# Robot arm for grinding cells

**Who needs it and why**
Integrators build grinding cells for foundries and makers of metal fittings. Operators there still hold heavy castings against belts by hand. The integrators want one six-axis robot arm that carries the work to the belts. They install it and repair it on site themselves.

**Scope**
- The arm, its stand on the hall floor, and a plate for the customer's clamps
- The drive cabinet is supplied separately
- 1,200 a year

**Work**
- Payload 130 kg at the flange, counting fixture, work and belt pull
- Wrist centre reaches 2.2 m from the swivel axis at any height from 0.5 to 2.0 m above the floor
- Belts stand all round: no direction may be out of reach
- The wrist tips at least 110° either way, and the work turns a full turn without regripping
- Speed: at least 110°/s on the three main axes and 150°/s on the wrist axes
- Repeatability ±0.3 mm
- Two shifts, about 500,000 grinding cycles a year

**Site**
- Abrasive dust and splashes: IP54
- Three-phase 200 V, 7.5 kW
- Existing concrete floor, no pit; at most 2.6 m across on the floor
- Installed mass at most 2,500 kg
- Customer's signals (24 V, 2 A) available on the upper arm and at the tool

**Must fit**
- Tool flange to ISO 9409-1-125-6-M10

**Safety and service**
- Every axis holds its position when power fails
- Any motor can be changed in the cell, with the arm on its stand
- After a repair each axis finds its zero again without surveying the cell

The designer's answer:

## What 2.2 m at two heights asks of the links

The hard point is the upper corner, 2.2 m out and 2.0 m up. I put the shoulder 285 mm ahead of the swivel axis and 650 mm above the base. On a bare floor that corner is √(1,915² + 1,350²) = 2,343 mm from the shoulder. A 380 mm stand cuts this to 2,147 mm. Links of 1,150 and 1,250 mm total 2,400 mm, so the elbow stays bent there. The lower corner needs a forward lean of 70°, and the shoulder gives 76°.

## Where the elbow motor sits

A parallelogram would keep the 29 kg elbow motor down at the shoulder. At full lean that saves 29 × 9.81 × 1.12 = 320 N m, but it adds a second long link with its joints in abrasive dust. I put the motor on the elbow axis instead.

The lower arm is cranked to the right and held from one side at both ends. The forearm stays in the swivel's plane and can swing over the top to the rear.

## Holding the shoulder up

I take the payload's centre 150 mm ahead of the flange. At full lean it then pulls at 2.74 m from the shoulder: 1,275 N × 2.74 m = 3,490 N m. With the arm's own weight I estimate 8,600 N m. The drive is rated 28.4 N m × 181 × 0.88 = 4,520 N m, so it needs help or must nearly double.

A counterweight giving 5,500 N m at 0.6 m would weigh 930 kg, which breaks the mass limit. I use a spring balancer behind the shoulder. Three nested springs pull with 14 kN when the arm is upright and about 30 kN at full lean. The lever is then 186 mm, which gives just over 5,500 N m.

The outer spring (24 mm wire, 218 mm mean diameter) sees 8 × 15,000 × 218 / (π × 24³) = 602 MPa, or 693 MPa with the curvature factor. That needs tempered bar of 1,400 MPa.

## Drives for the other axes

- **Elbow:** rated 4,270 N m. The payload asks 1,275 × 1.625 = 2,070 N m, and a wrist of about 70 kg adds 860 N m.
- **Swivel:** a 26-tooth pinion on a 140-tooth gear, then a 30:1 hollow reducer, for 3,960 N m rated. The cables rise through its bore.
- **Wrist:** the payload's centre is 375 mm from the bend axis, so it asks 480 N m of roll and bend, which are rated 760 and 820 N m. Twist is rated 490 N m and carries only the load's offset from the flange's own axis.

All six reducers are bought cycloidal units, whose main bearings carry the joints; the hand also runs in a ball bearing on its other side. At 130°/s the main motors turn at 3,500 to 3,920 rpm, within their 4,000.

## Keeping the wrist stiff through long shafts

Bend and twist motors in the wrist would add 19 kg at the far end and stand right beside the belts. I place the three wrist motors side by side behind the forearm and send bend and twist forward on concentric shafts.

The reduction could sit with the motors. Then the 38 mm bend tube, 639 mm long, would carry the 480 N m itself and wind up by 0.024 rad, which is 9 mm at the load. So the bend and twist reducers, 65:1 and 39:1, sit at their joints and the shafts run fast with little torque. This also shrinks gear play. Three meshes of 0.08 mm in the fork's cheek, at 44 mm radius and behind 65:1, move the load by 0.03 mm.

Each motor reaches its wheel through an idler. The outer motors sit 227 mm from the forearm axis. A direct pair at 1.95:1 would need a 154 mm pinion running at 32 m/s. With idlers the pinions are 40 mm and run at 8 m/s, which grease can stand.

## A full circle with a hard stop

A fixed swivel stop would cost about 6° on each side, from the widths of dog and bar. The stop bar therefore pivots 20° either way, and as drawn the head just reaches 180° in both directions. Shoulder and elbow end on polyurethane buffers over steel pins. The pins are weaker than their sockets and are renewed after a crash.

## Materials and processes at 1,200 a year

This volume pays for patterns and core boxes, but not for dies of this size: the lower arm is 1.54 m long. The large housings are sand castings, milled or turned at their seats.

- **Base:** cast iron.
- **Turning head, lower arm, balancer shell and hand:** ductile iron.
- **Elbow casings, forearm and wrist fork:** aluminium A356, because their weight hangs on elbow and shoulder. The payload bends the forearm's wall, 9 to 11 mm thick, with less than 10 MPa.
- **Spur gears:** 42CrMo4, hobbed when quenched and tempered, then nitrided. The teeth stay as cut and need no grinding.
- **Pins and shafts:** turned or sawn from bar and tube; those that carry bearings are ground.
- **Sheet lids and cover plates:** laser-cut.
- **Stand:** welded from plate, with sixteen M20 anchors. Shoulder drive and balancer together can react with 17 kN m, about 6 kN on the most loaded anchor if the inner ring holds it alone.

## Fourteen leads through a turning base

Power, encoder and user leads enter at the rear, are clamped on the base's bottom plate and rise through an acetal-lined sleeve. They twist over a metre or more. Ten continue in a 50 mm conduit up the lower arm, with a loop at the elbow. A battery keeps the encoders alive while the cabinet is off. User signals end at a socket and a junction box on the upper arm, and a lead runs on to the tool.

## Assembly and service

Base, swivel reducer and turning head are joined first and bolted to the stand. Shoulder reducer, lower arm and shoulder motor follow. The balancer is closed in a press against 14 kN and pinned with the arm at its dead centre, about 7° back from upright. Wrist, forearm and gear case are built on a bench and go on as one upper arm.

Every motor is reached from outside. The swivel and wrist motors bring their pinions out with them. Each axis has a pair of reamed holes that a 6 mm gauge enters only at zero, or a whole turn off on roll and twist.

## Check against the brief

- **Payload 130 kg:** to be tested. I estimate about 4,490 N m left for the shoulder drive at worst, against 4,520 rated. Moving the load's centre 25 mm outward uses that up, and so can springs at the weak end of their tolerance. The shoulder's mean load over the cycle must be worked out before release; if it exceeds the rating, balancer or motor must grow.
- **Reach:** met; 2,147 of 2,400 mm, and 70° of 76° lean.
- **All directions:** not assured yet. The swivel is drawn for ±180°, with the hard stop about 0.1° beyond, but the stop blocks are left as cast and their tolerance can use that up. The stronger stop needs machined faces and more room. To be checked again with it.
- **Wrist travel:** met; bend ±130°, twist ±360°.
- **Speed:** met by the ratios; 130°/s on the main axes and 180°/s or more on the wrist. Acceleration under load is to be tested.
- **Repeatability and IP54:** to be tested.
- **Duty:** to be tested. Unpeened, the springs would work at their fatigue limit over the full stroke, so a specialist peens and presets them. The life of reducers and bearings is still to be calculated from the cycle's loads.
- **Supply:** 200 V met. The motors total 17.4 kW but don't peak together, so the mean draw is to be measured against the 7.5 kW. Peaks exceed it: in its worst posture the shoulder alone takes 4,490 × 1.92 / 0.88 = 9,800 W at 110°/s. The cabinet must get an energy store for these, which isn't sized yet.
- **Floor:** met, 2.36 m across corners, no pit.
- **Mass:** met at 2,150 kg. A sum of the pieces comes nearer 2,230 kg.
- **Tool flange:** met; six M10 on a 125 mm circle, with an 80 mm pilot.
- **User signals:** met on the upper arm. At the tool they are to be tested, since the lead's loose coil must follow the full turns of roll and twist.
- **Holding without power:** every motor has a spring-applied brake; holding torque is to be tested.
- **Motor change:** missed. Every motor comes out in the cell, but not yet safely. Each brake leaves with its motor, so the arm must be propped or slung first. A prop can slip, so before release each axis that weight or the balancer can turn needs a lock that holds it with the motor out. Where each lock grips its two links is still to be worked out, and so is its strength: at least 4,490 N m at the shoulder, 2,930 N m at the elbow plus the share of forearm, roll reducer and gear case, 480 N m at roll and bend for the payload alone, and at twist what the load's offset from the flange's own axis asks. The model has no such locks yet.
- **Zero after repair:** the gauge holes give it without a survey; how closely is to be tested. A play of 0.02 mm in the elbow's pair, 181 mm from its axis, moves the load by 0.02 × 1,625 / 181 = 0.18 mm.

Weak spots, of which I accept all but the first:

- The swivel's stop bar holds a stalled motor, but takes only about 2 kJ of the 6 kJ that the arm carries at full speed and stretch. That misses the need: before release the swivel must get a stop that takes the whole 6 kJ, the energy of the spinning rotor and centre gear, and the motor's push, and still leaves the full circle. Its braking travel, and the forces that dog, pivot and blocks then take, are still to be worked out. The model doesn't have this yet: it still has the weaker stop bar.
- The balancer shell's thick bosses may shrink in casting. The foundry sets shaped chills there and X-rays the first castings.
- Motor seats have only 0.03 mm of play and must be gauged.
- Gear backlash must be measured after nitriding.
- Some machined rims need filing before paint.

design.py (build123d, millimetres) builds the pieces and their assembly, and ends with product, the parts list, where each made piece names the folder of its shop programs. Its other words: bodies: what moves as one, the first standing still; joins: how the copies of a body hold; joints: a tree, each at 0 in the pose drawn; stops: copies that meet at the end of a range; loops: pins that close a linkage; couples: gears, screws, belts and cables; followers: pushed along until they touch; springs: their two ends; cables: drawn only; order: each copy with the way it comes from, and how far; show: about six seconds of the product at work; stands: false if it is held, hung or bolted down; mounted: what a wall, door or bench holds; pushed: stays until it is moved on; carries: the load of its use; yearly: how many are made in a year; spec: the ratings, loads, sizes and flows of such a product; drives: what moves each axis; tools: tool points with their payload. Part 1 of 7:

FILE: design.py
"""Six-axis robot arm of the 130 kg class, on its riser, with junction box and grinding fixture.

The arm reaches toward -x; its left side, with the motors, is -y.
Axes: S swivel, L shoulder, U elbow, R roll, B bend, T twist.
"""
import math
from functools import cache
from typing import NamedTuple

from build123d import *

CUT = Mode.SUBTRACT
PITCH = {3: 0.5, 4: 0.7, 5: 0.8, 6: 1, 8: 1.25, 10: 1.5, 12: 1.75, 14: 2, 16: 2, 20: 2.5}
TAP_DRILL = {3: 2.5, 4: 3.3, 5: 4.2, 6: 5, 8: 6.8, 10: 8.5, 12: 10.2, 14: 12, 16: 14, 20: 17.5}
CLEARANCE = {3: 3.4, 4: 4.5, 5: 5.5, 6: 6.6, 8: 9, 10: 11, 12: 13.5, 14: 15.5, 16: 17.5, 20: 22}
HEAD = {3: 5.5, 4: 7, 5: 8.5, 6: 10, 8: 13, 10: 16, 12: 18, 14: 21, 16: 24, 20: 30}  # ISO 4762
COUNTERBORE = {4: 8, 5: 10, 6: 11, 8: 15, 10: 18, 12: 20, 14: 24, 16: 26, 20: 34}
WASHERS = {10: (10.5, 20, 2), 12: (13, 24, 2.5), 16: (17, 30, 3)}  # ISO 7089: bore, outside, thickness
KEYS = {6: (6, 3.5, 2.8), 10: (8, 5, 3.3)}  # DIN 6885, by width: height, depth in the shaft, depth in the hub
STOCK, FOOT_STOCK = 2, 5  # left on a casting's machined faces, and on those that are cast with draft
DRAFT = 1.2
SPOT_FACE = 4  # under a screw's head on a cast face
LEAD_IN = 0.5
DRILL_POINT = math.tan(math.radians(31)) / 2  # of the diameter, on a 118 degree drill
PRESS = 0.02
SLIP = 0.04
PILOT_PLAY, WIDE_PILOT_PLAY = 0.03, 0.07  # in the seat for a motor's pilot, and for a reducer's
SPIGOT_PLAY = 0.1  # round the spigot of a turned cover
BACKLASH = 0.02  # of the module, off each gear's teeth
END_FLOAT = 0.5  # behind the last bearing of a row, for the tolerances of all before it
PIN_D, PIN_L = 12, 30  # dowels, which locate the brackets and take their shear
# Beside a round dowel or a spigot stands a diamond pin: it only clocks the piece, and leaves room for the error in the distance between the two
DIAMOND_LAND, DIAMOND_PLAY = 0.1, 1 / 300  # of the diameter: the width of its two lands, and their play in the hole
EDGE_BREAK, PLATE_BEVEL = 0.4, 1  # on edges that a hand meets: milled or laser-cut, and plasma-cut
GAUGE_D, GAUGE_DEPTH = 6, 9  # each axis has a reamed hole in both its links, and a gauge enters the pair only at zero


def polar(r, angle):
    return r * math.cos(math.radians(angle)), r * math.sin(math.radians(angle))


def circle_of(count, diameter, start=None, centre=(0, 0)):
    start = 180 / count if start is None else start
    spots = [polar(diameter / 2, start + 360 * k / count) for k in range(count)]
    return tuple((centre[0] + u, centre[1] + v) for u, v in spots)


def both_sides(spots):
    return tuple((u, way * v) for way in (-1, 1) for u, v in spots)


def both_ends(spots):
    return tuple((way * u, v) for way in (-1, 1) for u, v in spots)


# A side is "+X" ... "-Z". A spot on it is (y, z), (x, z) or (x, y); a level is the third coordinate.
def sign(side):
    return 1 if side[0] == "+" else -1


def opposite(side):
    return "+-"[sign(side) > 0] + side[1]


def point(side, level, spot=(0, 0)):
    xyz = list(spot)
    xyz.insert("XYZ".index(side[1]), level)
    return Vector(*xyz)


def plane(side, level=0, spot=(0, 0)):
    return Plane(point(side, level, spot), (0, 1, 0) if side[1] == "X" else (1, 0, 0), point(side, sign(side)))


def place(side, level=0, spot=(0, 0), turn=0):
    return plane(side, level, spot).location * Rot(0, 0, turn)


class Holes(NamedTuple):
    """Holes that enter a side at a level: drilled through, blind, flat-bottomed, reamed, or tapped so deep."""
    side: str
    level: float
    spots: tuple
    d: float
    depth: float
    kind: str = "drill"
    thread: float = 0


class Seat(NamedTuple):
    """A round recess, open toward its side, with its floor at a level; cored: the hole that is cast in it."""
    side: str
    level: float
    spot: tuple
    d: float
    height: float
    cored: float = 0
    fit: bool = True


class Flat(NamedTuple):
    """A face that is milled down to a level inside an outline."""
    side: str
    level: float
    outline: list
    height: float = STOCK


class LeadIn(NamedTuple):
    """The chamfer at the far mouth of a seat that is bored through from the other side."""
    side: str
    level: float
    spot: tuple
    d: float


class Bolts(NamedTuple):
    """Socket cap screws, heads toward a side, that clamp grip onto the face at a level; on aluminium the heavy ones have washers."""
    side: str
    level: float
    spots: tuple
    size: int
    length: int
    grip: float
    washer: bool = False

    @property
    def under_head(self):
        return self.level + sign(self.side) * self.grip

    @property
    def washer_t(self):
        return WASHERS[self.size][2] if self.washer else 0

    def clear(self, sink=0):
        d = WASHERS[self.size][1] + 2 if self.washer else COUNTERBORE[self.size]
        counterbores = [Holes(self.side, self.under_head + sign(self.side) * sink, self.spots, d, sink, "flat")]
        return counterbores * bool(sink) + [Holes(self.side, self.under_head, self.spots, CLEARANCE[self.size], self.grip + STOCK + 1)]

    def tapped(self, through=0):
        pitch = PITCH[self.size]
        thread = through + 2 * pitch if through else math.ceil(self.length - self.grip - self.washer_t + 1.5 * pitch)
        return [Holes(self.side, self.level, self.spots, self.size, math.ceil(thread + 2 * pitch), "tap", thread)]

    def seats(self, frame):
        return [frame * place(self.side, self.under_head, spot) for spot in self.spots]

    def places(self, frame):
        return [seat * Pos(0, 0, self.washer_t) for seat in self.seats(frame)]


class Turned(NamedTuple):
    """A round piece along z from 0: its steps outside and inside, each (diameter, the z at which it ends), and the bores that stay as drilled."""
    outside: tuple
    inside: tuple = ()
    drilled: tuple = ()

    @property
    def length(self):
        return self.outside[-1][1]


class Gear(NamedTuple):
    module: float
    teeth: int
    start: float
    width: float

    @property
    def pitch_r(self):
        return self.module * self.teeth / 2

    @property
    def tip_d(self):
        return self.module * (self.teeth + 2)

    @property
    def root_d(self):
        return self.module * (self.teeth - 2.5)

    @property
    def backlash(self):
        return BACKLASH * self.module


class Motor(NamedTuple):
    """AC servo motor: flange face at z = 0, shaft toward +z, sockets toward +x."""
    flange: float
    flange_t: float
    width: float
    frame: float
    brake: float
    cap_d: float
    cap: float
    pilot: float
    bolt_circle: float
    screw: int
    shaft_d: float
    shaft: float
    key: int
    end_screw: int
    plug: float
    kg: float


class Reducer(NamedTuple):
    """Two-stage cycloidal reducer: output face at z = 0, spur stage toward +z."""
    ratio: float
    length: float
    body_d: float
    flange_d: float
    flange: tuple
    case_bolts: Bolts
    carrier_d: float
    output_bolts: Bolts
    input_d: float
    pins: int
    kg: float
    pilot: tuple = ()
    dowels: tuple = ()


# ---------------------------------------------------------------- axes
MOUNT_Z = 380  # the base's mounting face over the floor
SWIVEL_POSE = 2
SHOULDER = (-285, 650)
LOWER_ARM = 1150
FOREARM = 1250
FLANGE_REACH = 225
SHOULDER_RANGE = (-61, 77)  # from buffer to buffer; the controller stops a degree short of each
ELBOW_RANGE = (-66, 190)

# ---------------------------------------------------------------- floor plate and riser
FLOOR_FLATS, FLOOR_T = 2180, 19.05
ANCHOR_CIRCLES = (1360, 2060)
ANCHOR_D, ANCHOR_HOLE = 20, 30
FLOOR_SEAM = 22.5  # the two halves meet from corner to corner
RISER_R, RISER_WALL, RISER_TOP_T, RISER_LIP = 525, 9.53, 25.4, 4
RISER_CORNER = (520, 240)
RISER_SEAM = 77
RISER_HOLE = 600
RISER_H = MOUNT_Z - RISER_TOP_T - FLOOR_T
RISER_TANGENT = math.degrees(math.atan2(*RISER_CORNER[::-1]) + math.acos(RISER_R / math.hypot(*RISER_CORNER)))
RISER_STRAIGHT = math.sqrt(math.hypot(*RISER_CORNER) ** 2 - RISER_R ** 2)

# ---------------------------------------------------------------- base
FOOT_T, FOOT_RELIEF = 38, 3
FOOT_HALF = [(-335, -90, 200), (-392, -215, 40), (-392, -322, 25), (-318, -388, 25), (-232, -388, 50), (-135, -314, 160),
             (110, -314, 160), (215, -388, 60), (312, -388, 25), (500, -252, 15)]
FOOT_PADS = both_sides([(-325, -300), (312, -312), (455, -240)])
FOOT_PAD_D = (120, 116, 80) * 2
FOOT_BOLTS = Bolts("+Z", 0, both_sides([(-355, -268), (-295, -338), (283, -342), (338, -285), (428, -258), (470, -232)]), 20, 60, FOOT_T - 2)
FOOT_TOOLING = Holes("+Z", FOOT_T + 1, both_sides([(-262, -236)]), 10, FOOT_T + 2)  # the casting is screwed to the machine's plate by these
FOOT_DOWELS, FOOT_DOWEL_L, FOOT_DOWEL_SUNK = FOOT_TOOLING._replace(d=16, kind="ream"), 50, 20  # they put the robot back in its place on the riser
DECK_TOOLING = Holes("+Z", 62, ((110, 0),), 10, 30)  # the casting is screwed to the machine's plate by these
NECK_R, NECK_TOP, WELL_R = 262, 136, 245
DECK_Z, DECK_UNDER, UNDER_R = 57, 35, 205
BOX_END, BOX_HALF, BOX_TOP, BOX_WALL = 500, 195, 135, 15
STOP_PIVOT, STOP_BAR, STOP_W, STOP_T, STOP_SWING = (410, 0), 106, 26, 19.05, 20
STOP_Z = BOX_TOP + 4
STOP_BLOCK, STOP_BLOCK_TOP = (326, 385), 160
BOTTOM_Z, BOTTOM_T, BOTTOM_R, BOTTOM_HALF = 9, 3.04, UNDER_R + 16, 188  # the plate that closes the cable room
BOTTOM_BOLTS = Bolts("-Z", BOTTOM_Z, both_sides([polar(UNDER_R + 8, a) for a in (160, 115, 70)] + [(235, 150), (330, 179), (420, 179), (BOX_END - 7, 120)]) + ((BOX_END - 7, 0),), 5, 12, BOTTOM_T)
CLAMP_X, CLAMP_W, CLAMP_HALF, CLAMP_H = 285, 20, 100, 22  # the harness's fixed end
CLAMP_BOLTS = Bolts("+Z", BOTTOM_Z, both_sides([(CLAMP_X, CLAMP_HALF - 8)]), 5, 25, CLAMP_H)
SWIVEL_GAUGE = polar(300, 25)
PANEL_T, PANEL_HALF, PANEL_Z = 4.76, 188, (8, 130)
PANEL_MID = sum(PANEL_Z) / 2
PANEL_WINDOW = (168, 24, 116)
PANEL_BOLTS = Bolts("+X", BOX_END, both_ends([(y, z) for y in (60, 179) for z in (15, 124)]), 5, 12, PANEL_T)
HOODS = tuple((y, PANEL_MID) for y in (-125, -55, 15))
HOOD_W, HOOD_H, HOOD_L, HOOD_CUTOUT, HOOD_FLANGE = 46, 74, 105, (34, 62), 92
HOOD_BOLTS = Bolts("+X", BOX_END + PANEL_T, tuple((y + a, z + b) for y, z in HOODS for a in (-16, 16) for b in (-41, 41)), 4, 10, 4)
USER_INLET, EARTH_STUD = (68, 92), (68, 34)
BOARD_AT, BOARD_SIZE, BOARD_T, BOARD_STANDOFF = (128, PANEL_MID), (64, 76), 1.6, 12
BOARD_HOLES = both_ends(both_sides([(BOARD_SIZE[0] / 2 - 5, BOARD_SIZE[1] / 2 - 5)]))
BOARD_SPOTS = tuple((BOARD_AT[0] + u, BOARD_AT[1] + v) for u, v in BOARD_HOLES)
STANDOFF_BOLTS = Bolts("+X", BOX_END, BOARD_SPOTS, 3, 10, PANEL_T)
BOARD_BOLTS = Bolts("-X", BOX_END - BOARD_STANDOFF, BOARD_SPOTS, 3, 6, BOARD_T)
EARTH_BOLTS = Bolts("+X", BOX_END + PANEL_T, (EARTH_STUD,), 6, 12, 1)
BATTERY_AT, BATTERY_L, BATTERY_HOLES = (68, 60), 70, ((-14, 0), (14, 0))  # it comes out with the connector plate
BATTERY_BOLTS = Bolts("+X", BOX_END, tuple((BATTERY_AT[0] + u, BATTERY_AT[1] + v) for u, v in BATTERY_HOLES), 4, 12, PANEL_T)

# ---------------------------------------------------------------- motors and reducers
POWER_PLUG, ARM_PLUG, ENCODER_PLUG = 36, 40, 28
S_MOTOR = Motor(184, 18, 180, 140, 40, 116, 66, 114.3, 215, 12, 35, 79, 10, 12, ARM_PLUG, 25)
ARM_MOTOR = Motor(180, 18, 166, 190, 55, 124, 75, 114.3, 200, 12, 35, 79, 10, 12, ARM_PLUG, 29)
WRIST_MOTOR = Motor(130, 12, 126, 125, 60, 100, 65, 110, 145, 8, 22, 58, 6, 6, POWER_PLUG, 9.5)
MOTOR_PILOT_H, MOTOR_COLLAR, MOTOR_BEARING = 4, 8, 12
MOTOR_SEAL_H, MOTOR_SEAL_W = 7, 7  # the shaft seal in each motor's pilot keeps the joint's grease from winding and brake
CASE_GAP, CARRIER_PILOT = 6, 4
CARRIER_DOWEL = (6, 16)  # diameter, length
PILLARS = [a + b for a in (60, 180, 300) for b in (-17, 17)]


def through_pillars(r, size, length, grip):
    return Bolts("+Z", 0, tuple(polar(r, a) for a in PILLARS), size, length, grip)


S_REDUCER = Reducer(30, 135, 480, 560, (86, 135), Bolts("-Z", 135, circle_of(12, 524, 6), 12, 40, 19), 400, Bolts("-Z", 0, circle_of(12, 350), 16, 45, 21), 120, 48, 135)
L_REDUCER = Reducer(181, 128, 328, 400, (8, 40), Bolts("-Z", 40, circle_of(16, 368), 12, 40, 19), 270, Bolts("-Z", 0, circle_of(12, 222), 16, 55, 31), 52, 40, 66, (346, 5))
U_REDUCER = Reducer(171, 125, 300, 360, (95, 125), Bolts("+Z", 95, circle_of(16, 334), 12, 40, 17), 250, Bolts("-Z", 0, circle_of(12, 190, 0), 16, 80, 55, True), 52, 40, 46)
R_REDUCER = Reducer(36.75, 90, 246, 293, (54, 82), Bolts("-Z", 82, circle_of(12, 268), 10, 40, 18), 204, through_pillars(78, 16, 100, 72), 55, 32, 33)  # 1,470 N m rated, 7,000 N m of tilt
B_REDUCER = Reducer(65, 50, 156, 190, (28, 50), Bolts("+Z", 28, circle_of(16, 174), 6, 30, 15), 124, through_pillars(48, 14, 55, 36), 20, 32, 8.5)  # its output screws hold 3,300 N m
T_REDUCER = Reducer(39, 60, 116, 156, (6, 25), Bolts("-Z", 25, circle_of(12, 137), 6, 25, 12), 92, Bolts("-Z", 0, circle_of(9, 61), 10, 20, 8), 30, 24, 5.5,
                    dowels=(polar(39, 80),))  # its output screws hold 1,570 N m; the pin only clocks the flange


def bolts_on(bolts, side, level, centre=(0, 0)):
    """A reducer's screws in a link, where its output face lies at a level and its z points to a side."""
    return bolts._replace(side=side if sign(bolts.side) > 0 else opposite(side), level=level + sign(side) * bolts.level,
                          spots=tuple((centre[0] + u, centre[1] + v) for u, v in bolts.spots))


def motor_bolts(motor, side, level, centres):
    spots = tuple(spot for centre in centres for spot in circle_of(4, motor.bolt_circle, centre=centre))
    return Bolts(side, level, spots, motor.screw, {8: 25, 12: 40}[motor.screw], motor.flange_t)


# ---------------------------------------------------------------- swivel and turning head
TABLE_R, TABLE_Z, TABLE_TOP = 320, DECK_Z + S_REDUCER.length, 244
TABLE_UNDER = TABLE_Z - 3
CENTRE_GEAR, S_PINION = Gear(3, 140, 0, 25), Gear(3, 26, 0, 27)
S_GEAR_Z, S_CAVITY_TOP = TABLE_Z + 11, TABLE_Z + 39
S_MOTOR_ANGLE, S_MOTOR_Z = 261, 420
S_MOTOR_AT = polar(CENTRE_GEAR.pitch_r + S_PINION.pitch_r, S_MOTOR_ANGLE)
STAND_D, STAND_NECK = 120, 345
TABLE_TOOLING = Holes("+Z", TABLE_TOP + 1, ((-10, 298), (-258, -160), (298, -40)), 10, 60)  # the casting is screwed to the machine's plate by these
CROWN_D, CROWN_TOP = 196, 278
GLAND_D, GLAND_T, GLAND_Z = 150, 20, CROWN_TOP  # it closes the sleeve and holds the conduit's end
GLAND_BOLTS = Bolts("+Z", GLAND_Z, circle_of(4, 130), 6, 30, GLAND_T - 2)
LIFTING_BOSSES, LIFTING_Z = ((262, 12), (-182, -224), (-190, 212)), TABLE_TOP + 28  # M20, for transport brackets or a three-legged sling
SLEEVE_D, SLEEVE_BORE, SLEEVE_FLANGE = 95, 85, (124, 6)
SLEEVE_BOLTS = Bolts("-Z", DECK_UNDER + 1, circle_of(4, 110), 5, 16, SLEEVE_FLANGE[1])
S_BEARING_Z, S_SEAL_Z, S_PINION_BEARING_Z = S_CAVITY_TOP + 2, S_CAVITY_TOP + 23, S_CAVITY_TOP + 5
PINION_FLOOR = TABLE_Z + 6  # the pinion's pocket is closed below, so the reducer's flange seals on an unbroken ring
DOG_X, DOG_W, DOG_L, DOG_TOOTH, DOG_SUNK, DOG_T = -301, 30, 100, 40, 12, 24  # let into the turntable, so that its screws take no shear
DOG_FLOOR = TABLE_UNDER + DOG_SUNK
DOG_H = DOG_FLOOR - STOP_Z - 1
DOG_BOLTS = Bolts("-Z", DOG_FLOOR, both_sides([(DOG_X, 35)]), 16, 55, DOG_T)
ZERO_MARK, TABLE_NIPPLE, RING_NIPPLE = 279, (78, -196), (SHOULDER[0], -52)
TABLE_PLUG, RING_PLUG = (30, 150), (RING_NIPPLE[1], SHOULDER[1])  # each grease room has a nipple, and a plug that lets the old grease out
PEDESTAL, PEDESTAL_TOP = (-288, -104, -134, 0), 305
PEDESTAL_FEET = ((-254, -146, -186, -120), (-272, -118, -20, 44))  # the shoulder bracket's flanges, whose screws stay within reach
PEDESTAL_BOLTS = Bolts("+Z", PEDESTAL_TOP, (*((x, -168) for x in (-236, -200, -164)), *((x, 26) for x in (-250, -195, -140))), 16, 60, 33)
NEAR_POST, NEAR_POST_TOP = [(186, -238, 12), (282, -146, 12), (282, -82, 10), (240, -82, 10), (240, -142, 10), (172, -142, 10), (172, -82, 10), (128, -82, 10), (128, -165, 12)], 500
FAR_POST, FAR_POST_TOP = [(95, 205, 10), (178, 205, 10), (178, 140, 10), (224, 140, 10), (224, 280, 14), (150, 280, 14), (95, 255, 10)], 440
FAR_WALL, FAR_WALL_TOP = [(-172, 75, 8), (-150, 150, 90), (-20, 232, 90), (110, 218), (110, 242), (-28, 257, 114), (-171, 165, 114), (-196, 82, 8)], 360
NEAR_POST_BOLTS = Bolts("+Z", NEAR_POST_TOP, ((162, -168), (222, -168)), 16, 55, 30)
FAR_POST_BOLTS = Bolts("+Z", FAR_POST_TOP, ((120, 228), (160, 228), (201, 200)), 16, 55, 30)
BRACKET_PINS = ((PEDESTAL_TOP, ((-262, -112),)), (NEAR_POST_TOP, ((258, -110),)), (FAR_POST_TOP, ((140, 255), (203, 258))))  # level, spots
RING_R, RING_FACE, RING_PARTING, RING_FLOOR = 215, -150, -125, -100
RING_NIPPLE_Z, RING_PLUG_X = SHOULDER[1] + RING_R - 1.3, SHOULDER[0] - RING_R + 2
L_MOTOR_Y, L_OUTPUT_Y = -124, 36
RING_END = L_OUTPUT_Y - L_REDUCER.flange[1]
S_CASE_BOLTS = bolts_on(S_REDUCER.case_bolts, "+Z", DECK_Z)
S_OUTPUT_BOLTS = bolts_on(S_REDUCER.output_bolts._replace(spots=circle_of(12, 350, 15 + SWIVEL_POSE)), "+Z", DECK_Z)
S_MOTOR_BOLTS = motor_bolts(S_MOTOR, "+Z", S_MOTOR_Z, [S_MOTOR_AT])
L_CASE_BOLTS = bolts_on(L_REDUCER.case_bolts, "-Y", L_OUTPUT_Y, SHOULDER)
L_MOTOR_BOLTS = motor_bolts(ARM_MOTOR, "-Y", L_MOTOR_Y, [SHOULDER])
RING_VENT = (SHOULDER[0], SHOULDER[1] + 118)
CHEEK_PADS, CHEEK_PAD_Z = (-22, 112), (712, 772)

# ---------------------------------------------------------------- balancer; levels run along its axis from the trunnions
TRUNNION, BALANCER_Y = (262, 685), 95
TRUNNION_R, CHEEK_IN, CHEEK_OUT, BOSS_OUT = 88, 180, 238, 245  # the last three from the balancer's middle
TRUNNION_D, TRUNNION_SEAT, SHELL_BOSS, SOCKET_FLOOR = 45, 205, 175, 150
TRUNNION_SEAL, TRUNNION_SEAL_AT, TRUNNION_CORE = (75, 8), TRUNNION_SEAT - 2, 69  # its lip points away from the bearing: old grease gets out, dust not in
CAP_D, CAP_T = 136, 10
CAP_SPOTS = circle_of(4, 112, 0)
SHELL_R, SHELL_WALL, SHELL_FRONT, SHELL_END, SHELL_MOUTH = 145, 9, -270, 320, 246
EYE_LUG_TOP, EYE_LUG_OUT, EYE_LUG_HALF = 123, 135, 28  # above each trunnion, for an eye bolt
DOME_R, DOME_FLAT, DOME_T, DOME_BOSS = 70, 78, 16, 32
GUIDE_FLANGE_D, GUIDE_FLANGE_T, GUIDE_PILOT = 150, 12, 80  # let into the dome from outside, where a cutter reaches its seat
COVER_T, COVER_EDGE, COVER_SPIGOT = 30, 4, 5
SHELL_BOLTS = Bolts("-Z", SHELL_FRONT, circle_of(12, 266), 10, 45, COVER_T)
GUIDE_BOLTS = Bolts("+Z", SHELL_END - GUIDE_FLANGE_T, circle_of(4, 124), 10, 30, GUIDE_FLANGE_T)
ROD_D, ROD_BORE, ROD_FRONT, ROD_END, ROD_THREAD = 60, 33, -296, 180, (56, 2, 44)
GUIDE_D, GUIDE_BORE, GUIDE_TIP, GUIDE_BUSH = 31.75, 22.225, -130, (35.72, 25.4)
PISTON_D, PISTON_FACE, PISTON_T = 242, 262, 12
# Tempered bar of 1400 MPa, wound in alternate hands, with ground ends. They give 14 kN upright and 30 kN at full lean, where the corrected shear is
# about 700 MPa and the coils keep 1.5 times the gap of EN 13906.
SPRINGS = {"Outer spring": (24, 242, 8.75, 745), "Inner spring": (19, 187, 10.75, 680), "Core spring": (15, 142, 13, 595)}  # wire, outside, active coils, free length
SPRING_STEP = 10  # cover and piston have a step that centres each spring in its bore
SPRING_PILOTS = [outside - 2 * wire - 2 for wire, outside, *_ in SPRINGS.values()]
SPRING_ENDS = {name: (SHELL_FRONT + COVER_SPIGOT + k * SPRING_STEP, PISTON_FACE - k * SPRING_STEP) for k, name in enumerate(SPRINGS)}
ROD_PIN, ROD_PIN_D, LUG_R, SLOT_HALF, LUG_T = (187, TRUNNION[1] - SHOULDER[1]), 35, 45, 33, 30
FORK_CHEEK = BALANCER_Y + SLOT_HALF + LUG_T
# A screw clamps the rod end's ball between the pivot pin's shoulder and a bush, and a set screw holds each of the two in its lug
PIVOT_D, BALL_W, BUSH_FLOOR = 45, 25, 17
BUSH_Y, LUG_MIDDLES = BALANCER_Y - SLOT_HALF - LUG_T + 1, tuple((ROD_PIN[0], BALANCER_Y + way * (SLOT_HALF + LUG_T / 2)) for way in (1, -1))
PIVOT_BOLTS = Bolts("+Y", BUSH_Y + BUSH_FLOOR, (ROD_PIN,), 12, 110, 94)
EYE_AT = SHOULDER[0] + ROD_PIN[0] - TRUNNION[0]

# ---------------------------------------------------------------- lower arm, from the shoulder axis
HUB_R, HUB_WALL, HUB_END, SLOT_FLOOR = 190, 16, 320, 140
ARM_WALL = 12
ARM_ROWS = [  # z, front, rear, left, right, chamfer at the rear left, chamfer at the other edges
    (90, -160, 52, 50, 312, 20, 20), (290, -195, 54, 46, 314, 24, 36), (370, -195, 64, 52, 322, 62, 40),  # the rear clears the balancer with the buffer squeezed
    (775, -145, 120, 242, 390, 50, 30), (880, -142, 122, 250, 388, 48, 30), (1040, -135, 125, 266, 372, 30, 24)]
ARM_HOLLOW = (145, 1025)
ARM_EYE, ARM_EYE_D = (-12, 705), 60
ARM_WINDOWS, ARM_WINDOW_D, ARM_PAD_D = ((-50, 330, 340), (-35, 640, 395)), 90, 150  # x, z, and the pad's y
ARM_PAD_T = 18  # the pads are cored from within, so that they freeze with the wall
TOP_R, TOP_LEFT, TOP_RIGHT, TOP_RIM_R = 199, 258, 380, 183
U_OUTPUT_Y = 250
TOP_GREASE_Y = 363
L_OUTPUT_BOLTS = bolts_on(L_REDUCER.output_bolts, "-Y", L_OUTPUT_Y)
HUB_FLOOR = L_OUTPUT_BOLTS.under_head + SPOT_FACE
ARM_LUG = ((-100, 90), (-290, 215))  # the edge that meets the front buffer
ROD_LUG_ROOT = (60, 10, 110)
# An overrun at full speed and load squeezes a buffer and then bends its pin, by up to 20 degrees. Socket and boss are stronger than the pin,
# which is unscrewed and renewed
SHOULDER_BUFFER, SHOULDER_SOCKET, SHOULDER_BOSS = (75, 45, 100), 100, 100  # the buffer's outside, pin and length; the socket's depth; the boss's diameter
ELBOW_BUFFER, ELBOW_SOCKET, ELBOW_BOSS = (50, 32, 42), 90, 66
ELBOW_STOP, ELBOW_STOP_Y, ELBOW_GAUGE = (74, 933), TOP_LEFT - 4, 181
U_CASE_BOLTS = bolts_on(U_REDUCER.case_bolts, "+Y", U_OUTPUT_Y, (0, LOWER_ARM))
LID_T, CONDUIT_PLATE_T, CLIP_T = 3.04, 6.35, 2
HUB_LID_BOLTS = Bolts("+Y", HUB_END, circle_of(6, 2 * HUB_R - HUB_WALL), 6, 16, LID_T)
TOP_LID_BOLTS = Bolts("+Y", TOP_RIGHT, circle_of(12, TOP_R + TOP_RIM_R, centre=(0, LOWER_ARM)), 6, 16, LID_T)
WINDOW_BOLTS = [Bolts("+Y", y, circle_of(4, 122, centre=(x, z)), 6, 16, CONDUIT_PLATE_T) for x, z, y in ARM_WINDOWS]
CONDUIT_D = 50  # 42 inside, which its ten leads fill to 56%


def swung(spot, angle):
    return polar(math.hypot(*spot), math.degrees(math.atan2(spot[1], spot[0])) + angle)


def shoulder_stops():
    """The buffers on the head, where they touch the rod's lug and the arm's lug at the ends of the swing."""
    r, (u, v, root), (start, end) = SHOULDER_BUFFER[0] / 2, ROD_LUG_ROOT, (Vector(*spot) for spot in ARM_LUG)
    flank = math.atan2(ROD_PIN[1] - v, ROD_PIN[0] - u) - math.acos((root - LUG_R) / math.dist((u, v), ROD_PIN))
    edge = (end - start).normalized()
    on_arm = (Vector(*ROD_PIN) + Vector(*polar(LUG_R + r, math.degrees(flank))), start + 130 * edge + r * Vector(-edge.Y, edge.X))
    return tuple(tuple(Vector(*SHOULDER) + Vector(*swung((p.X, p.Y), angle)))[:2] for p, angle in zip(on_arm, SHOULDER_RANGE))


SHOULDER_STOPS = shoulder_stops()
SHOULDER_STOP_BOLTS = Bolts("-Y", RING_END - SHOULDER_SOCKET, SHOULDER_STOPS, 10, 45, 26)
ELBOW_STOP_BOLTS = SHOULDER_STOP_BOLTS._replace(side="+Y", level=ELBOW_STOP_Y + ELBOW_SOCKET, spots=(ELBOW_STOP,))
ELBOW_STOPS = [swung((ELBOW_STOP[0], ELBOW_STOP[1] - LOWER_ARM), angle) for angle in ELBOW_RANGE]  # the buffer, seen from the elbow

# ---------------------------------------------------------------- elbow, from the elbow axis
U_MOTOR_Y, DISC_Y, STEP_Y, STEP_R, U_BOSS_R = 140, 222, 206, 165, 120
DISC_FACE = U_OUTPUT_Y + CARRIER_PILOT
PLATE_REAR, PLATE_FRONT, MIDDLE_PAD, BULGE_END = -215, -255, -160, -150
EAR_Y, CASE_HALF, CASE_TOP, CASE_CORNER, LOBE_R = 236, 172, 175, 45, 93
CASE_FRONT, LOBE_FRONT, COLLAR_D, COLLAR_END = -365, -336, 290, -388
R_OUTPUT_X = COLLAR_END - R_REDUCER.flange[1]
# Each wrist motor drives its wheel through an idler, which keeps pinion and wheel small, light and slow enough for grease
PINION, WHEEL, SIDE_IDLER, R_WHEEL, R_IDLER = (Gear(2, teeth, 0, 14) for teeth in (20, 39, 84, 59, 58))
T_PLANE, B_PLANE, R_PLANE = -266, -283, -300  # the wheels' rear faces
SIDE_ANGLE = 35.6
SIDE_SPOT = polar(WHEEL.pitch_r + 2 * SIDE_IDLER.pitch_r + PINION.pitch_r, SIDE_ANGLE - 90)
B_MOTOR_AT, T_MOTOR_AT, R_MOTOR_AT = (-SIDE_SPOT[0], SIDE_SPOT[1]), SIDE_SPOT, (0, -R_WHEEL.pitch_r - 2 * R_IDLER.pitch_r - PINION.pitch_r)
B_IDLER_AT, T_IDLER_AT = (polar(WHEEL.pitch_r + SIDE_IDLER.pitch_r, way * SIDE_ANGLE - 90) for way in (-1, 1))
R_IDLER_AT = (0, -R_WHEEL.pitch_r - R_IDLER.pitch_r)
IDLER_HUB, IDLER_RECESS, IDLER_SLEEVE, IDLER_SHIM, AXLE_FOOT = T_PLANE - B_PLANE + WHEEL.width, 4, 19, 2, 24
IDLER_POSTS = ((R_IDLER_AT, R_PLANE - IDLER_RECESS - IDLER_HUB - IDLER_SHIM), *((spot, T_PLANE - IDLER_HUB - IDLER_SLEEVE) for spot in (B_IDLER_AT, T_IDLER_AT)))  # spot, level
AXLE_THREAD = 16
AXLE_BOLTS = [Bolts("+X", level - AXLE_FOOT, (spot,), 8, length, length - AXLE_THREAD) for (spot, level), length in zip(IDLER_POSTS, (60, 80, 80))]
PLATE_BEARING_X, CASE_BEARING_X, NOSE_BEARING_X = PLATE_FRONT + 14, -330, R_PLANE - 17
RETAINER = (18, 6.4, 1.6)  # ISO 7093: two large washers keep the roll pinion's bearing in the case when the pinion's nose slides out
RETAINER_BOLTS = Bolts("+X", NOSE_BEARING_X, both_ends([(28.5, R_MOTOR_AT[1])]), 6, 12, RETAINER[2])
U_OUTPUT_BOLTS = bolts_on(U_REDUCER.output_bolts, "+Y", U_OUTPUT_Y)
U_MOTOR_BOLTS = motor_bolts(ARM_MOTOR, "-Y", U_MOTOR_Y, [(0, 0)])
BRACKET_BOLTS = Bolts("-X", PLATE_REAR, ((140, -60), (140, 38), (140, 100), (206, -62), (206, 40), (206, 142)), 12, 55, 24, True)
PLATE_PINS = ((180, -92), (174, 120))
CASE_BOLTS = Bolts("-X", PLATE_FRONT, both_ends([(42, 152), (132, 132), (155, -28), (125, -255)]) + ((152, 70),), 10, 90, 62, True)
CLIP_SEAT, CLIP_SPOT = CASE_TOP - 3, ((PLATE_REAR + PLATE_FRONT) / 2, 173)
CASE_DOWELS = both_ends([(92, 150)])
CASE_PIN, COVER_PIN = (10, 20), (5, 16)  # diameter and length of the pins in gear case and tool flange, and under the wrist's covers
SIDE_MOTOR_BOLTS = motor_bolts(WRIST_MOTOR, "+X", PLATE_REAR, [B_MOTOR_AT, T_MOTOR_AT])
R_MOTOR_BOLTS = motor_bolts(WRIST_MOTOR, "+X", MIDDLE_PAD, [R_MOTOR_AT])
R_CASE_BOLTS = bolts_on(R_REDUCER.case_bolts, "+X", R_OUTPUT_X)
R_OUTPUT_BOLTS = bolts_on(R_REDUCER.output_bolts, "+X", R_OUTPUT_X)
USER_SOCKET, SOCKET_L, SOCKET_PAD = (-320, 55), 40, (-180, -150, -54, 108)
SOCKET_SEAT = SOCKET_PAD[0] + 4
TIE_MOUNTS, TIE_MOUNT_W = ((-112, -8), (-112, 114)), 25
CASE_NIPPLE, CASE_NIPPLE_Y = (-320, 21), CASE_HALF - 3  # on the right side, where a gun reaches it
CASE_PLUG, CASE_PLUG_Z = (-290, 0), -283
COLLAR_PLUG = (COLLAR_END + 13, 0)  # on the right side: it lets air and old grease out of the roll reducer's room
TRAY_T, TRAY_SPACER, TRAY_SEAT = 4.76, 10, CASE_TOP - 4
JUNCTION, JUNCTION_H, JUNCTION_LID, JUNCTION_WALL = (-332, 58, -165, 165), 82, 40, 4
TRAY_Z = TRAY_SEAT + TRAY_SPACER
JUNCTION_Z = TRAY_Z + TRAY_T
TRAY_BOLTS = Bolts("+Z", TRAY_SEAT, both_sides([(-300, 62), (-235, 62)]), 6, 30, TRAY_SPACER + TRAY_T + JUNCTION_WALL)

# ---------------------------------------------------------------- forearm and wrist, from the wrist centre
FORK_END, FORK_R = 335, 90
FOREARM_ROOT_R, FOREARM_TIP_R, FOREARM_WALL, FOREARM_FLANGE_T = 92, 70, 10, 16
FOREARM_FOOT_R = R_REDUCER.carrier_d / 2 + 7
FOREARM_LENGTH = FOREARM + R_OUTPUT_X - FORK_END
FORK_BOLTS = Bolts("+X", FORK_END, circle_of(12, 160), 8, 35, FOREARM_FLANGE_T)
ROOT_SEAL, TIP_SEAL, SEAL_SUNK = (62, 7), (68, 8), 2  # outside, width: they keep the grease of gear case and wrist out of the forearm
FOREARM_BOSSES = (150, 330)
CHEEK_GEAR = Gear(2, 44, 0, 14)
STRIDE = 2 * CHEEK_GEAR.pitch_r
T_APEX, B_APEX = 2 * STRIDE, 3 * STRIDE
MITRE, MITRE_FACE, MITRE_TIP_D, MITRE_NOSE, SHIM_T = Gear(2.5, 24, 0, 0), 14, 62, 22, 0.5
CROSS_SEAT, CROSS_TRACK, CROSS_SECOND, CROSS_GEAR, CROSS_JOURNAL = 42, 57, 83, 100, 115  # from a bevel pair's apex
MITRE_BORE, MITRE_BORE_END = MITRE_TIP_D + 1, 16
CROSS_CORE, TRACK_D, HOLDER_D, HOLDER_LIP = MITRE_BORE - 2 * STOCK, 50, 70, 2
# The hand's left side runs in a bearing on a hollow trunnion in the left cheek, so that both cheeks carry it; the inner ring is free to slide
HAND_BOSS_R, HAND_BOSS_Y, CHEEK_NOSE_Y, TRUNNION_FLANGE_Y, TRUNNION_PILOT, TRUNNION_FLANGE = 65, -78, -81, -90, 72, (94, 4)
TRUNNION_FLANGE_BOLTS = Bolts("-Y", TRUNNION_FLANGE_Y, circle_of(8, 84), 5, 12, TRUNNION_FLANGE[1])
HAND_SEAL, FORK_SEAL, FORK_SEAL_Y = (110, 8), (62, 7), -73  # outside, width
CHEEK_R, WRIST_DISC_R, GEAR_ROOM_R = 61, 110, 49
LEFT_CHEEK, RIGHT_DISC, RIGHT_CHEEK, FORK_FACE, GEAR_FLOOR, WRIST_COVER_T = -69, 56, 82, 117, 97, 17
WRIST_OUT = FORK_FACE + WRIST_COVER_T
# Grease goes in on the left, through both mitre pairs and the bearing holder between them, and out past the bend reducer: level, spot
WRIST_PORTS = {"-Y": (-WRIST_OUT, (STRIDE / 2, 0)), "+Y": (WRIST_OUT - 1, (-62, 0))}
B_OUTPUT_Y, HAND_LEFT, HAND_HUB_R, HAND_R = 48, -65, 68, 78
HAND_PLUG = (-157, 0)
TOOL_FLANGE_D, TOOL_FLANGE_T, TOOL_PILOT = 160, 24, (80, 6)  # ISO 9409-1-125-6-M10
T_OUTPUT_X = TOOL_FLANGE_T - FLANGE_REACH
HAND_END = T_OUTPUT_X + T_REDUCER.flange[1]
T_SHAFT_D, B_SHAFT_D, B_SHAFT_BORE = 20, 38, 25.4
B_SOCKET, B_HUB_END, B_BEARING = 51, 81, 39  # the hollow bevel pinion, from its apex
T_SHAFT_X = (T_APEX + MITRE_NOSE, FOREARM + PLATE_BEARING_X - 3)
B_SHAFT_X = (B_APEX + B_SOCKET, FOREARM + B_PLANE - 13)
B_CASE_BOLTS = bolts_on(B_REDUCER.case_bolts, "+Y", B_OUTPUT_Y)
B_TURNED = 180  # so the output screws stand on both sides of the twist input's bore
B_OUTPUT_BOLTS = bolts_on(B_REDUCER.output_bolts._replace(spots=tuple(swung(spot, B_TURNED) for spot in B_REDUCER.output_bolts.spots)), "+Y", B_OUTPUT_Y)
T_CASE_BOLTS = bolts_on(T_REDUCER.case_bolts, "+X", T_OUTPUT_X)
T_OUTPUT_BOLTS = bolts_on(T_REDUCER.output_bolts, "+X", T_OUTPUT_X)
RIM_R = (CHEEK_R + GEAR_ROOM_R) / 2
LEFT_COVER_BOLTS = Bolts("-Y", -FORK_FACE, both_sides([(0, RIM_R), (STRIDE, RIM_R), (T_APEX, RIM_R)]) + ((-RIM_R, 0), (T_APEX + RIM_R, 0)), 5, 20, 10)
RIGHT_COVER_BOLTS = Bolts("+Y", FORK_FACE, both_sides([polar(103, a) for a in (60, 110, 157)] + [(T_APEX, 62), (B_APEX, RIM_R)]) + ((B_APEX + RIM_R, 0),), 5, 20, 10)
ADAPTER_L, ADAPTER_D, ADAPTER_FOOT = 100, 170, 220
TOOL_BOLTS = Bolts("-X", -FLANGE_REACH, circle_of(6, 125, 0), 10, 35, 20)
FIXTURE, FIXTURE_T, FIXTURE_WEB, FIXTURE_RIM = (-475, 245, -270, 120), 25.4, 16, 18
FIXTURE_X = -FLANGE_REACH - ADAPTER_L
FIXTURE_BOLTS = Bolts("+X", FIXTURE_X, circle_of(8, 196), 8, 30, 15)
TOOL_SOCKET = (170, -20)

# Deep-groove ball bearings, and the trunnions' self-aligning roller bearing: bore, outside, width
BEARINGS = {"6004": (20, 42, 12), "6007": (35, 62, 14), "6008": (40, 68, 15), "6010": (50, 80, 16), "6011": (55, 90, 18), "6014": (70, 110, 20), "6201": (12, 32, 10),
            "6302": (15, 42, 13), "6804": (20, 32, 7), "6824": (120, 150, 16), "6907": (35, 55, 10), "6911": (55, 80, 13), "16014": (70, 110, 13), "22209": (45, 85, 23)}
OPEN_BEARINGS = ("6008", "6014", "16014", "22209")  # grease passes through these; all others have two seals
RADIAL_PLAY = {"6004": " C3", "6201": " C3", "6804": " C4"}  # ISO 5753, for the small bearings whose rings are both pressed; all others have normal play


# ================================================================ features
def belt(circles):
    """The outline that runs counter-clockwise round circles (u, v, r); it passes one with a negative r on the other hand."""
    spans = []
    for (u, v, r), (u2, v2, r2) in zip(circles, circles[1:] + circles[:1]):
        normal = math.degrees(math.atan2(v2 - v, u2 - u) - math.acos((r - r2) / math.hypot(u2 - u, v2 - v)))
        spans.append(normal)
    edges = []
    for k, (u, v, r) in enumerate(circles):
        u2, v2, r2 = circles[(k + 1) % len(circles)]
        come, go = spans[k - 1], spans[k]
        sweep = (go - come) % 360 if r > 0 else -((come - go) % 360)
        on = [Vector(u, v) + Vector(*polar(r, a)) for a in (come, come + sweep / 2, go)]
        if r:
            edges.append(Edge.make_three_point_arc(*on))
        edges.append(Edge.make_line(on[2], Vector(u2, v2) + Vector(*polar(r2, go))))
    return Wire(edges)


def rounded(corners):
    """The circles that round a counter-clockwise polygon's corners (u, v) or (u, v, radius)."""
    circles = []
    for before, (u, v, *radius), after in zip(corners[-1:] + corners[:-1], corners, corners[1:] + corners[:1]):
        here, r = Vector(u, v), sum(radius)
        a, b = (Vector(*before[:2]) - here).normalized(), (Vector(*after[:2]) - here).normalized()
        centre = here + (a + b) * (r / abs(a.cross(b).Z)) if r else here
        circles.append((centre.X, centre.Y, math.copysign(r, b.cross(a).Z)))
    return circles


def oblong(u0, u1, v0, v1, r=0):
    return rounded([(u0, v0, r), (u1, v0, r), (u1, v1, r), (u0, v1, r)])


def disc(d, spot=(0, 0)):
    return [(*spot, d / 2)]


def grown(circles, by):
    return [(u, v, r + by) for u, v, r in circles]


def prism(side, level, circles, height, draft=0, edge=0):
    """An outline drawn at a level and extruded toward a side, with draft and a rounded far edge."""
    if side in ("-X", "+Y", "-Z"):
        circles = [(u, -v, r) for u, v, r in circles[::-1]]
    with BuildPart() as pad:
        with BuildSketch(plane(side, level)):
            if len(circles) == 1:
                with Locations(circles[0][:2]):
                    Circle(circles[0][2])
            else:
                add(Face(belt(circles)))
        extrude(amount=height, taper=draft)
        if edge:
            fillet(pad.faces().sort_by(Axis(plane(side).origin, plane(side).z_dir))[-1].edges(), edge)
    return pad.part


def rod(side, a, b, d, spot=(0, 0)):
    return Solid.make_cylinder(d / 2, abs(b - a), plane("+" + side[-1], min(a, b), spot))


def spun(profile, side="+Z", spot=(0, 0)):
    """A counter-clockwise profile (r, level) or (r, level, radius) revolved about an axis."""
    with BuildPart() as body:
        with BuildSketch(Plane.XZ):
            add(Face(belt(rounded(list(profile)))))
        revolve(axis=Axis.Z)
    return body.part.moved(place("+" + side[-1], 0, spot))


def contour(piece, *sharp):
    """The counter-clockwise profile (r, z) of a turned piece, with a chamfer on each outer corner but those of the sharp diameters."""
    def stairs(steps):
        starts = [0] + [z for _, z in steps]
        return [(d / 2, at) for (d, z), start in zip(steps, starts) for at in (start, z)]

    corners = stairs(piece.outside) + stairs(piece.inside or ((0, piece.length),))[::-1]
    corners = [c for c, after in zip(corners, corners[1:] + corners[:1]) if c != after]
    profile = []
    for before, here, after in zip(corners[-1:] + corners[:-1], corners, corners[1:] + corners[:1]):
        a, b = Vector(*before) - Vector(*here), Vector(*after) - Vector(*here)
        if 2 * here[0] not in (0, *sharp, *piece.drilled) and b.cross(a).Z > 0 and min(a.length, b.length) > 2 * LEAD_IN:
            profile += [tuple(Vector(*here) + way.normalized() * LEAD_IN)[:2] for way in (a, b)]
        else:
            profile.append(here)
    return profile

def machine(features):
    """Cuts faces, seats and holes out of the piece that is being built."""
    holes = []
    for f in features:
        way = sign(f.side)
        if isinstance(f, Flat):
            add(prism(f.side, f.level, f.outline, f.height + 1), mode=CUT)
        elif isinstance(f, LeadIn):
            steps = [(0, f.level - way * LEAD_IN), (f.d / 2, f.level - way * LEAD_IN), (f.d / 2 + LEAD_IN, f.level), (0, f.level)]
            add(spun(steps[::way], f.side, f.spot), mode=CUT)
        elif isinstance(f, Seat):
            mouth, r = f.level + way * f.height, f.d / 2
            steps = [(0, f.level), (r, f.level), (r, mouth - way * LEAD_IN), (r + LEAD_IN, mouth), (0, mouth)]
            add(spun(steps[::way], f.side, f.spot) if f.fit else rod(f.side, f.level, mouth, f.d, f.spot), mode=CUT)
        else:
            steps = [(f.d, f.thread), (TAP_DRILL[f.d], f.depth)] if f.kind == "tap" else [(f.d, f.depth)]
            profile = [(0, 0), (0, -f.depth - DRILL_POINT * f.d * (f.kind == "blind"))]
            for (d, bottom), top in zip(steps[::-1], [z for _, z in steps[-2::-1]] + [0]):
                profile += [(d / 2, -bottom), (d / 2, -top)]
            hole = spun(profile)
            holes += [hole.moved(place(f.side, f.level, spot)) for spot in f.spots]
    if holes:
        add(holes, mode=CUT)


def pin_holes(side, level, spots):
    return Holes(side, level, spots, PIN_D, PIN_L / 2 + 2, "ream")


def carrier_dowel_holes(spots, level):
    return Holes("-Z", level, spots, CARRIER_DOWEL[0], CARRIER_DOWEL[1] / 2 + 1, "ream")


def gauge_hole(side, level, spot, depth=GAUGE_DEPTH):
    return Holes(side, level, (spot,), GAUGE_D, depth, "ream")


def keyway(bore, width, start, end):
    """The slot for a parallel key in a hub on the z axis, toward +x."""
    return prism("+Z", start, oblong(0, bore / 2 + KEYS[width][2], -width / 2, width / 2), end - start)


def key_seat(shaft_d, width, start, length):
    """A round-ended key on the +x side of a shaft along z, and so its pocket."""
    height, depth, _ = KEYS[width]
    return prism("+X", shaft_d / 2 - depth, [(0, start + width / 2, width / 2), (0, start + length - width / 2, width / 2)], height)


def teeth(gear):
    """A gear's rim with 20 degree involute teeth, the first on +x."""
    m, z, r = gear.module, gear.teeth, gear.pitch_r
    base, root, tip = r * math.cos(math.radians(20)), r - 1.25 * m, r + m
    foot = max(root + 0.25 * m, base)

    def half(radius):
        involute = [math.tan(a) - a for a in (math.radians(20), math.acos(base / radius))]
        return math.degrees((math.pi * m / 2 - gear.backlash) / (2 * r) + involute[0] - involute[1])

    edges, radii = [], (foot, (foot + tip) / 2, tip)
    for k in range(z):
        here, after = 360 * k / z, 360 * (k + 1) / z
        rise, fall = [polar(q, here - half(q)) for q in radii], [polar(q, here + half(q)) for q in radii[::-1]]
        edges += [Edge.make_three_point_arc(*rise), Edge.make_line(rise[-1], fall[0]), Edge.make_three_point_arc(*fall)]
        ease = half(foot) + math.degrees(0.15 * m / root)
        floor = [fall[-1], polar(root, here + ease), polar(root, after - ease), polar(foot, after - half(foot))]
        edges += [Edge.make_line(a, b) for a, b in zip(floor, floor[1:])]
    rim = Face(Wire(edges), [Wire.make_circle(root - 3)])
    return Solid.extrude(rim, (0, 0, gear.width)).moved(Pos(0, 0, gear.start))


# ================================================================ floor plate and riser
def floor_anchors():
    return [spot for d in ANCHOR_CIRCLES for spot in circle_of(8, d, 0)]


def floor_plate_outline():
    corner = FLOOR_FLATS / 2 / math.cos(math.radians(22.5))
    return [(*polar(corner, 45 * k), 0) for k in range(5)]


def floor_plate_holes():
    return [spot for d in ANCHOR_CIRCLES for spot in circle_of(8, d)[:4]]


def make_floor_plate():
    with BuildPart() as plate:
        add(prism("+Z", 0, floor_plate_outline(), FLOOR_T))
        chamfer(plate.edges().group_by(Axis.Z)[-1].sort_by(Axis.Y)[1:], PLATE_BEVEL)  # all but the seam
        machine([Holes("+Z", FLOOR_T, floor_plate_holes(), ANCHOR_HOLE, FLOOR_T)])
    return plate.part


def riser_wall(start, end, straight=0):
    with BuildPart() as wall:
        with BuildSketch():
            with BuildLine():
                ends = []
                for r in (RISER_R, RISER_R - RISER_WALL):
                    ThreePointArc(*(polar(r, a) for a in (start, (start + end) / 2, end)))
                    ends.append(Vector(*polar(r, start)) + Vector(*polar(straight, start - 90)))
                    if straight:
                        Line(polar(r, start), ends[-1])
                Line(*ends)
                Line(polar(RISER_R, end), polar(RISER_R - RISER_WALL, end))
            make_face()
        extrude(amount=RISER_H / 2, both=True)
    return wall.part


def make_riser_front():
    return riser_wall(RISER_SEAM, 360 - RISER_SEAM)


def make_riser_side():
    return riser_wall(RISER_TANGENT, RISER_SEAM, RISER_STRAIGHT)


def riser_back_outline():
    half = RISER_CORNER[1] - RISER_WALL * math.sin(math.radians(RISER_TANGENT))
    return oblong(-half, half, -RISER_H / 2, RISER_H / 2)


def make_riser_back():
    with BuildPart() as back:
        add(prism("+Z", 0, riser_back_outline(), RISER_WALL))
    return back.part


def riser_top_outline():
    x, y = RISER_CORNER
    return grown([(x, -y, 1), (x, y, 1), (0, 0, RISER_R)], RISER_LIP)


RISER_HOLES = [*FOOT_BOLTS.tapped(RISER_TOP_T), FOOT_DOWELS._replace(level=0, depth=RISER_TOP_T + 2)]


def make_riser_top():
    with BuildPart() as top:
        add(prism("-Z", 0, riser_top_outline(), RISER_TOP_T))
        chamfer(top.edges().group_by(Axis.Z)[-1], PLATE_BEVEL)
        machine([Holes("+Z", 0, ((0, 0),), RISER_HOLE, RISER_TOP_T), *RISER_HOLES])
    return top.part


# ================================================================ base
def foot_outline():
    return rounded(FOOT_HALF + [(x, -y, r) for x, y, r in FOOT_HALF[::-1]])


def stop_block(way):
    """A block that the stop bar meets at the end of its swing."""
    slope, clear = math.tan(math.radians(STOP_SWING)), STOP_W / 2 / math.cos(math.radians(STOP_SWING))
    corners = [(x, clear + (STOP_PIVOT[0] - x) * slope, 5) for x in STOP_BLOCK] + [(STOP_BLOCK[1], 188, 10), (262, 188, 6), (308, 118, 60)]
    return rounded([(x, way * y, r) for x, y, r in corners[::way]])


@cache
def base_outside():
    with BuildPart() as base:
        add(prism("+Z", FOOT_RELIEF, foot_outline(), FOOT_T - FOOT_RELIEF, DRAFT, 4))
        add(spun([(0, 20), (NECK_R + 40, 20), (NECK_R + 40, FOOT_T - 1), (NECK_R + 6, FOOT_T + 4, 26), (NECK_R, NECK_TOP, 4), (0, NECK_TOP)]))
        add(prism("+Z", 20, oblong(100, BOX_END + 30, -BOX_HALF - 3, BOX_HALF + 3, 20), BOX_TOP - 20, DRAFT, 6))
        add(prism("+X", BOX_END, oblong(-300, 300, 0, 200), 50), mode=CUT)
        for way in (-1, 1):
            add(prism("+Z", BOX_TOP - 1, stop_block(way), STOP_BLOCK_TOP - BOX_TOP + 1, DRAFT, 3))
            add(prism("+Z", FOOT_RELIEF, oblong(-30, 10, *sorted((way * 300, way * 319)), 4), FOOT_T - FOOT_RELIEF - 6, DRAFT))  # side pads of the foot
        add(prism("+Z", BOX_TOP - 1, disc(44, STOP_PIVOT), STOP_Z - BOX_TOP + 2, 10))
        for spot, d in zip(FOOT_PADS, FOOT_PAD_D):
            add(prism("-Z", FOOT_RELIEF, disc(d - 20, spot), FOOT_RELIEF + STOCK, 10))
        add(spun([(0, DECK_Z + CARRIER_PILOT), (S_REDUCER.carrier_d / 2 + 12, DECK_Z + CARRIER_PILOT), (S_REDUCER.carrier_d / 2 + 16, DECK_Z - 2),
                  (WELL_R - 1, DECK_Z - 2, 4), (WELL_R + 2, NECK_TOP + 1), (0, NECK_TOP + 1)]), mode=CUT)
    return base.part


@cache
def base_room():
    """The cable room under the swivel deck and in the connector box."""
    half, low, high = PANEL_WINDOW
    with BuildPart() as room:
        add(prism("+Z", -40, disc(2 * UNDER_R), 40 + DECK_UNDER, edge=8))
        add(prism("+Z", -40, oblong(150, 320, -90, 90, 10), 40 + DECK_UNDER - 1, edge=6))
        add(prism("+Z", -40, oblong(NECK_R + 8, BOX_END - 14, -half - 2, half + 2, 15), 40 + BOX_TOP - BOX_WALL + 2, edge=6))
        add(prism("+X", BOX_END - 30, oblong(-half, half, low, high, 10), 40))
        add(rod("Z", 0, DECK_Z + 30, SLEEVE_D - 6))
    return room.part


def bottom_outline(end=BOX_END - 1):
    return [(0, 0, BOTTOM_R), (end - 20, 20 - BOTTOM_HALF, 20), (end - 20, BOTTOM_HALF - 20, 20)]


def base_cuts():
    return [*(Flat("-Z", 0, disc(d + 20, spot)) for spot, d in zip(FOOT_PADS, FOOT_PAD_D)), Flat("-Z", BOTTOM_Z, grown(bottom_outline(BOX_END + 20), 1), BOTTOM_Z - FOOT_RELIEF),
            Seat("-Z", DECK_UNDER + 1, (0, 0), SLEEVE_FLANGE[0] + 2, 1, SLEEVE_D - 6, False),
            Seat("+Z", DECK_Z, (0, 0), S_REDUCER.carrier_d + WIDE_PILOT_PLAY, CARRIER_PILOT, SLEEVE_D - 6),
            Seat("+Z", DECK_UNDER - 1, (0, 0), SLEEVE_D + PILOT_PLAY, DECK_Z - DECK_UNDER + 1, SLEEVE_D - 6),
            Holes("+Z", STOP_Z + 2, (STOP_PIVOT,), 46, 2, "flat"), Holes("+Z", STOP_Z, (STOP_PIVOT,), 16, 30, "tap", 24),
            *FOOT_BOLTS.clear(3), *S_OUTPUT_BOLTS.clear(2), *SLEEVE_BOLTS.tapped(), *PANEL_BOLTS.tapped(), *BOTTOM_BOLTS.tapped(),
            FOOT_DOWELS, gauge_hole("+Z", BOX_TOP, SWIVEL_GAUGE)]


def make_base():
    with BuildPart() as base:
        add(base_outside())
        add(base_room(), mode=CUT)
        machine([DECK_TOOLING, *base_cuts()])
    return base.part
